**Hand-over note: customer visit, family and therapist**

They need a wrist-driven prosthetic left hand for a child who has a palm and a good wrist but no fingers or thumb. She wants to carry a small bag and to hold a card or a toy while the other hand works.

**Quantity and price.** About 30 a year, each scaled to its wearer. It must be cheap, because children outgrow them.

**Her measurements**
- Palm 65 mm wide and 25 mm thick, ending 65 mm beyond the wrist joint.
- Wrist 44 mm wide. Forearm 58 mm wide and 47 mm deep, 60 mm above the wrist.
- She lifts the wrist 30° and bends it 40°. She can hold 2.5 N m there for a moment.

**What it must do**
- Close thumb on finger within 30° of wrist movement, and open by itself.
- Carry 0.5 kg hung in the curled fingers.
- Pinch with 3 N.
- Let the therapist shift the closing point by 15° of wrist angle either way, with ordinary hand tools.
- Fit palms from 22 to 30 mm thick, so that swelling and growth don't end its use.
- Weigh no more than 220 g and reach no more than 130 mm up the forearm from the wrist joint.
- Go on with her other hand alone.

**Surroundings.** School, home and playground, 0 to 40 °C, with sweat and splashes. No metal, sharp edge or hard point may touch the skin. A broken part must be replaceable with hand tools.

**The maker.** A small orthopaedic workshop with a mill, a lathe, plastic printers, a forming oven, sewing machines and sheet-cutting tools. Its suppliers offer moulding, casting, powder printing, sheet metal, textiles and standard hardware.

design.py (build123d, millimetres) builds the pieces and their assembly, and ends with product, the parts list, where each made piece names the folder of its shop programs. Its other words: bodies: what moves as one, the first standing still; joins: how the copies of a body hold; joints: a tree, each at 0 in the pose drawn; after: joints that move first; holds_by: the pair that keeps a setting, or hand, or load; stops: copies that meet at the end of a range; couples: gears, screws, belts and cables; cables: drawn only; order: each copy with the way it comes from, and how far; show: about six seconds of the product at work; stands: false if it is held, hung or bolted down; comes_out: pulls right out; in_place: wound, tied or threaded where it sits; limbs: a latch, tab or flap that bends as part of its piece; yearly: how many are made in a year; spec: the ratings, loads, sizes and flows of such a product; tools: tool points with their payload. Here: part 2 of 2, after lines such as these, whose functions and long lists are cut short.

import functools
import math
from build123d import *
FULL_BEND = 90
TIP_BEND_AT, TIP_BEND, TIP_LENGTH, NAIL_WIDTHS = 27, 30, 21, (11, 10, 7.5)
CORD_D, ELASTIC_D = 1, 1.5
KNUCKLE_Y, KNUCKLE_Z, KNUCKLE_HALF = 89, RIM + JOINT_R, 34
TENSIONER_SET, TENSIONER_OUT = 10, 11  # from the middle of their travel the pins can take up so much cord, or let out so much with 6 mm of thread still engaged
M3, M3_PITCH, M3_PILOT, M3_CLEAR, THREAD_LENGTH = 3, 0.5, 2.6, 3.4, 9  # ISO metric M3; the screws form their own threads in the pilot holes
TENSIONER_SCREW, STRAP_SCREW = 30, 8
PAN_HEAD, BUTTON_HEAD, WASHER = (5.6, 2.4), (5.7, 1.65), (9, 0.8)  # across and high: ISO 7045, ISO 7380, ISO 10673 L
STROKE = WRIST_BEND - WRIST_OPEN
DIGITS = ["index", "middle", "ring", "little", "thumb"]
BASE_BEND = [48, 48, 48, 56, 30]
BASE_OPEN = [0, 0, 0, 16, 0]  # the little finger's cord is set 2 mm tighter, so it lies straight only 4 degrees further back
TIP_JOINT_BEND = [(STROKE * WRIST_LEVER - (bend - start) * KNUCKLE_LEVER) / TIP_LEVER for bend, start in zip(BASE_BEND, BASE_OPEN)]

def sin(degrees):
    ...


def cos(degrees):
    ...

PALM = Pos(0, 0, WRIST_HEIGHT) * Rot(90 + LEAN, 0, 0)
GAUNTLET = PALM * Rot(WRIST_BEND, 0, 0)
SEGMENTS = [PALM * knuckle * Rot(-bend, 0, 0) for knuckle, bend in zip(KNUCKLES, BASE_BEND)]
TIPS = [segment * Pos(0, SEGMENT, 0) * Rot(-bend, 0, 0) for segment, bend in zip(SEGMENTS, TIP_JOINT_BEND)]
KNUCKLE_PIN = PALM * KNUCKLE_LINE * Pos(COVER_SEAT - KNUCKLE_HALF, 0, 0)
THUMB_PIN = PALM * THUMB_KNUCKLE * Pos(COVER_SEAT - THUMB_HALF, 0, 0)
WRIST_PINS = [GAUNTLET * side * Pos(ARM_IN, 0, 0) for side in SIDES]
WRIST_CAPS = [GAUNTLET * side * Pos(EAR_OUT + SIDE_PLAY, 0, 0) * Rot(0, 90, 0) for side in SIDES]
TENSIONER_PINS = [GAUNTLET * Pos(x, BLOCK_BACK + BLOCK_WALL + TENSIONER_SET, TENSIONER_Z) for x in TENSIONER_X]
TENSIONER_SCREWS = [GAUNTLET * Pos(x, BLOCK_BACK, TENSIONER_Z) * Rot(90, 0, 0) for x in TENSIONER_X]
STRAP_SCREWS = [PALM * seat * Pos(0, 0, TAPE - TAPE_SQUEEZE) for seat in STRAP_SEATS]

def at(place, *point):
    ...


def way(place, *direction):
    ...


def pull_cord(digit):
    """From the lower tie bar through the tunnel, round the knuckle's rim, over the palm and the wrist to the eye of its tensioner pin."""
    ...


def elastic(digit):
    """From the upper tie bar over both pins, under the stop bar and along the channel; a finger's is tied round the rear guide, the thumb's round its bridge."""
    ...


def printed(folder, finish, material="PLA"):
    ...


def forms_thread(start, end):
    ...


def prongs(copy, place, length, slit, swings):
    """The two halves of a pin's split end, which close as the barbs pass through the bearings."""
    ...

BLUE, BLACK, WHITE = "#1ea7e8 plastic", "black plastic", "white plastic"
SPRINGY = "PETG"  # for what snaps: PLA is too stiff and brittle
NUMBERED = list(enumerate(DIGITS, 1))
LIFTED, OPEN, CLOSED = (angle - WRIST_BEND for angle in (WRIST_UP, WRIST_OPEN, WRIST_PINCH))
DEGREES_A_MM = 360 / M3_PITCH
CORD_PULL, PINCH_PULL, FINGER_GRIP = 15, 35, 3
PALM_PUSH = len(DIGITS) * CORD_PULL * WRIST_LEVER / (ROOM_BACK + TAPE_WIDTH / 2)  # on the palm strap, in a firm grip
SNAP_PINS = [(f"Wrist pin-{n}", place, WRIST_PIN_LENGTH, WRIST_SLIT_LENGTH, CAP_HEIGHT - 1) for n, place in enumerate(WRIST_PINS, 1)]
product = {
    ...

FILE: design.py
    "pieces": {
        "Gauntlet": printed("gauntlet", BLUE),
        "Palm": printed("palm", BLUE),
        "First segment": printed("first_segment", BLACK),
        "Fingertip": printed("fingertip", BLUE),
        "Fingertip cap": printed("fingertip_cap", "black rubber", "rubber"),  # soft TPU
        "Finger pin": {"folder": "finger_pin", "material": "stainless steel", "finish": "stainless steel"},  # the digits' pins are cut from 3 mm rod
        "Knuckle pin": {"folder": "knuckle_pin", "material": "stainless steel", "finish": "stainless steel"},
        "Thumb pin": {"folder": "thumb_pin", "material": "stainless steel", "finish": "stainless steel"},
        "Pin cover": printed("pin_cover", WHITE),
        "Wrist pin": printed("wrist_pin", WHITE, SPRINGY),
        "Wrist cap": printed("wrist_cap", BLACK),
        "Tensioner block": printed("tensioner_block", BLACK),
        "Tensioner pin": printed("tensioner_pin", WHITE),
        "Retention clip": printed("retention_clip", WHITE, SPRINGY),
        "Gauntlet pad": {"folder": "gauntlet_pad", "material": "foam", "finish": "black foam"},
        "Palm pad": {"folder": "palm_pad", "material": "foam", "finish": "black foam"},
        "Forearm strap": {"folder": "forearm_strap", "material": "fabric", "finish": "white fabric"},  # both straps are double-sided hook-and-loop tape
        "Palm strap": {"folder": "palm_strap", "material": "fabric", "finish": "white fabric"},
        "Tensioner screw": {"bought": f"thread-forming pan head screw DIN 7500 C M3x{TENSIONER_SCREW}", "material": "steel", "finish": "blackened steel", "grams": 1.7,
                            "threads": forms_thread(0, TENSIONER_SCREW)},
        "Strap screw": {"bought": f"thread-forming button head screw M3x{STRAP_SCREW} with captive washer ISO 10673 L", "material": "stainless steel", "finish": "stainless steel",
                        "grams": 0.9, "threads": forms_thread(0, STRAP_SCREW - WASHER[1])},
    },
    "bodies": {
        "gauntlet": ["Gauntlet-1"],
        "palm": ["Palm-1", "Knuckle pin-1", "Thumb pin-1", "Pin cover-6", "Pin cover-7", "Palm pad-1", "Palm strap-1", *(f"Strap screw-{n}" for n in range(1, 5))],
        **{f"{name} segment": [f"First segment-{n}"] for n, name in NUMBERED},
        **{f"{name} tip": [f"Fingertip-{n}", f"Fingertip cap-{n}", f"Finger pin-{n}", f"Pin cover-{n}"] for n, name in NUMBERED},
        **{f"{name} tensioner": [f"Tensioner pin-{n}"] for n, name in NUMBERED},
        **{f"{name} screw": [f"Tensioner screw-{n}"] for n, name in NUMBERED},
    },
    "joins": [
        *([f"Fingertip cap-{n}", f"Fingertip-{n}", "glue"] for n, name in NUMBERED),
        # the glue under a cover holds its pin as well
        *([f"Pin cover-{n}", piece, "glue"] for n, name in NUMBERED for piece in (f"Fingertip-{n}", f"Finger pin-{n}")),
        *([f"Pin cover-{n}", piece, "glue"] for n, pin in ((6, "Knuckle pin-1"), (7, "Thumb pin-1")) for piece in ("Palm-1", pin)),
        *([f"Wrist cap-{n}", f"Wrist pin-{n}", "snap"] for n in (1, 2)),
        ["Retention clip-1", "Gauntlet-1", "snap"],
        ["Gauntlet pad-1", "Gauntlet-1", "glue"],  # both pads are self-adhesive
        ["Palm pad-1", "Palm strap-1", "glue"],
        ["Forearm strap-1", "Gauntlet-1", "tie"],  # each end goes round the bar under its slot; the outer end's hooks hold in the inner end's loops
    ],
    # A turn of a tensioner screw takes up half a millimetre of cord, whose pull keeps the screw's head against the block.
    "joints": [
        # Unstrung, the wrist is free from 30 degrees up to 52 down. Strung, the cords stop it at the pinch, which comes 23 degrees later with the tensioners let right out.
        {"name": "wrist", "type": "hinge", "on": "gauntlet", "moves": "palm", "at": at(PALM, 0, 0, 0), "axis": [-1, 0, 0], "range": [LIFTED, CLOSED], "holds_by": "hand"},
        *({"name": f"{name} knuckle", "type": "hinge", "on": "palm", "moves": f"{name} segment", "at": at(place, 0, 0, 0), "axis": way(place, -1, 0, 0),
           "range": [-bend, FULL_BEND - bend]} for name, place, bend in zip(DIGITS, SEGMENTS, BASE_BEND)),
        *({"name": f"{name} tip joint", "type": "hinge", "on": f"{name} segment", "moves": f"{name} tip", "at": at(place, 0, 0, 0), "axis": way(place, -1, 0, 0),
           "range": [-bend, FULL_BEND - bend]} for name, place, bend in zip(DIGITS, TIPS, TIP_JOINT_BEND)),
        *({"name": f"{name} tension", "type": "slide", "on": "gauntlet", "moves": f"{name} tensioner", "at": at(place, 0, 0, 0), "axis": way(place, 0, 1, 0),
           "range": [-TENSIONER_SET, TENSIONER_OUT], "after": {f"{name} screw": -TENSIONER_OUT * DEGREES_A_MM}} for name, place in zip(DIGITS, TENSIONER_PINS)),
        *({"name": f"{name} screw", "type": "screw", "on": f"{name} tensioner", "moves": f"{name} screw", "at": at(place, 0, 0, 0), "axis": way(place, 0, 0, -1),
           "pitch": M3_PITCH, "range": [-TENSIONER_SCREW * DEGREES_A_MM, TENSIONER_SET * DEGREES_A_MM], "after": {f"{name} tension": -TENSIONER_SET}, "comes_out": True}
          for name, place in zip(DIGITS, TENSIONER_SCREWS)),
    ],
    # Each degree of the wrist draws half a millimetre of every cord, so the hand closes in 27 degrees; a digit that meets nothing is fully curled after 20 mm.
    "couples": [
        *({"follows": f"{name} knuckle", "drive": "wrist", "ratio": (bend - start) / STROKE, "cable": True} for name, bend, start in zip(DIGITS, BASE_BEND, BASE_OPEN)),
        *({"follows": f"{name} tip joint", "drive": "wrist", "ratio": bend / STROKE, "cable": True} for name, bend in zip(DIGITS, TIP_JOINT_BEND)),
    ],
    "limbs": [limb for pin in SNAP_PINS for limb in prongs(*pin)],
    "stops": [
        {"joint": "wrist", "at": CLOSED, "between": ["Fingertip cap-5", "Fingertip-1"]},
        *({"joint": f"{name} knuckle", "at": -bend, "between": [f"First segment-{n}", "Palm-1"]} for (n, name), bend in zip(NUMBERED, BASE_BEND)),
        *({"joint": f"{name} tip joint", "at": -bend, "between": [f"Fingertip-{n}", f"First segment-{n}"]} for (n, name), bend in zip(NUMBERED, TIP_JOINT_BEND)),
    ],
    # No supply, motor, sensor or board: the wearer's wrist is the only drive.
    # Five pull cords of braided polyethylene line (355 N each; it slides easily and hardly stretches) and five light return elastics (1.5 N with the hand open, 2 N closed).
    # They are threaded and tied last: the pull cords taut, with the palm propped 15 degrees up and the tensioner pins in the middle of their travel.
    "cables": [
        *({"d": CORD_D, "finish": "white plastic", "through": pull_cord(digit)} for digit in range(len(DIGITS))),
        *({"d": ELASTIC_D, "finish": "black rubber", "through": elastic(digit)} for digit in range(len(DIGITS))),
    ],
    "order": [
        {"put": ["Gauntlet-1"]},
        {"put": ["Gauntlet pad-1"], "from": way(GAUNTLET, 0, 0, -1), "travel": 40},
        {"group": "hand", "steps": [
            {"put": ["Palm-1"]},
            {"group": "lining", "steps": [{"put": ["Palm strap-1"]}, {"put": ["Palm pad-1"], "from": way(PALM, 0, -1, 0), "travel": 55}]},
            {"put": ["@lining"], "from": way(PALM, 0, 0, -1), "travel": 30},  # the strap's ends hang open until the hand is put on
            *({"put": [f"Strap screw-{n}"], "from": way(place, 0, 0, 1), "travel": 8} for n, place in enumerate(STRAP_SCREWS, 1)),
            *(step for (n, name), tip, segment in zip(NUMBERED, TIPS, SEGMENTS) for step in (
                {"group": name, "steps": [{"put": [f"First segment-{n}"]},
                                          {"put": [f"Fingertip-{n}"], "from": way(tip, 0, 1, 0), "travel": 20},
                                          {"put": [f"Finger pin-{n}"], "from": way(tip, -1, 0, 0), "travel": 15},
                                          {"put": [f"Pin cover-{n}"], "from": way(tip, -1, 0, 0), "travel": 8},
                                          {"put": [f"Fingertip cap-{n}"], "from": way(tip, 0, cos(TIP_BEND), -sin(TIP_BEND)), "travel": 20}]},
                {"put": [f"@{name}"], "from": way(segment, 0, 1, 0), "travel": 20})),
            {"put": ["Knuckle pin-1"], "from": way(KNUCKLE_PIN, -1, 0, 0), "travel": 70},
            {"put": ["Pin cover-6"], "from": way(KNUCKLE_PIN, -1, 0, 0), "travel": 8},
            {"put": ["Thumb pin-1"], "from": way(THUMB_PIN, -1, 0, 0), "travel": 21},
            {"put": ["Pin cover-7"], "from": way(THUMB_PIN, -1, 0, 0), "travel": 8}]},
        {"put": ["@hand"], "from": way(PALM, 0, 1, 0), "travel": 30},
        *({"put": [f"Wrist pin-{n}"], "from": way(place, -1, 0, 0), "travel": 18} for n, place in enumerate(WRIST_PINS, 1)),
        *({"put": [f"Wrist cap-{n}"], "from": way(place, 0, 0, 1), "travel": 8} for n, place in enumerate(WRIST_CAPS, 1)),
        {"group": "tensioner", "steps": [
            {"put": ["Tensioner block-1"]},
            {"put": [f"Tensioner pin-{n}" for n, name in NUMBERED], "from": way(GAUNTLET, 0, 1, 0), "travel": 35},
            {"put": [f"Tensioner screw-{n}" for n, name in NUMBERED], "from": way(GAUNTLET, 0, -1, 0), "travel": 32}]},
        {"put": ["@tensioner"], "from": way(GAUNTLET, 0, -1, 0), "travel": 75},
        {"put": ["Retention clip-1"], "from": way(GAUNTLET, 0, -1, 0), "travel": 28},
        {"put": ["Forearm strap-1"], "in_place": "threaded"},
    ],
    "show": [{"move": {"wrist": OPEN}, "seconds": 1.5}, {"move": {"wrist": CLOSED}, "seconds": 2}, {"move": {"wrist": OPEN}, "seconds": 1.5}, {"move": {"wrist": 0}, "seconds": 1}],
    "tools": [{"on": "Palm-1", "at": at(PALM, 0, KNUCKLE_Y - 10, -35), "payload_kg": 0.5}],  # hung in the curled fingers; a pinch holds much less
    "stands": False,  # it is worn
    "spec": {
        "grams": 196,
        "loads": [*({"on": f"Tensioner pin-{n}", "newtons": PINCH_PULL, "way": way(GAUNTLET, 0, 1, 0)} for n, name in NUMBERED),
                  *({"on": f"Strap screw-{n}", "newtons": PALM_PUSH / 2, "way": way(PALM, 0, 0, -1)} for n in (2, 4)),  # the front pair alone
                  {"on": "Fingertip cap-1", "newtons": FINGER_GRIP, "way": way(TIPS[0], 0, 0, 1), "at": at(TIPS[0], 0, 40, -15)}],
    },
}
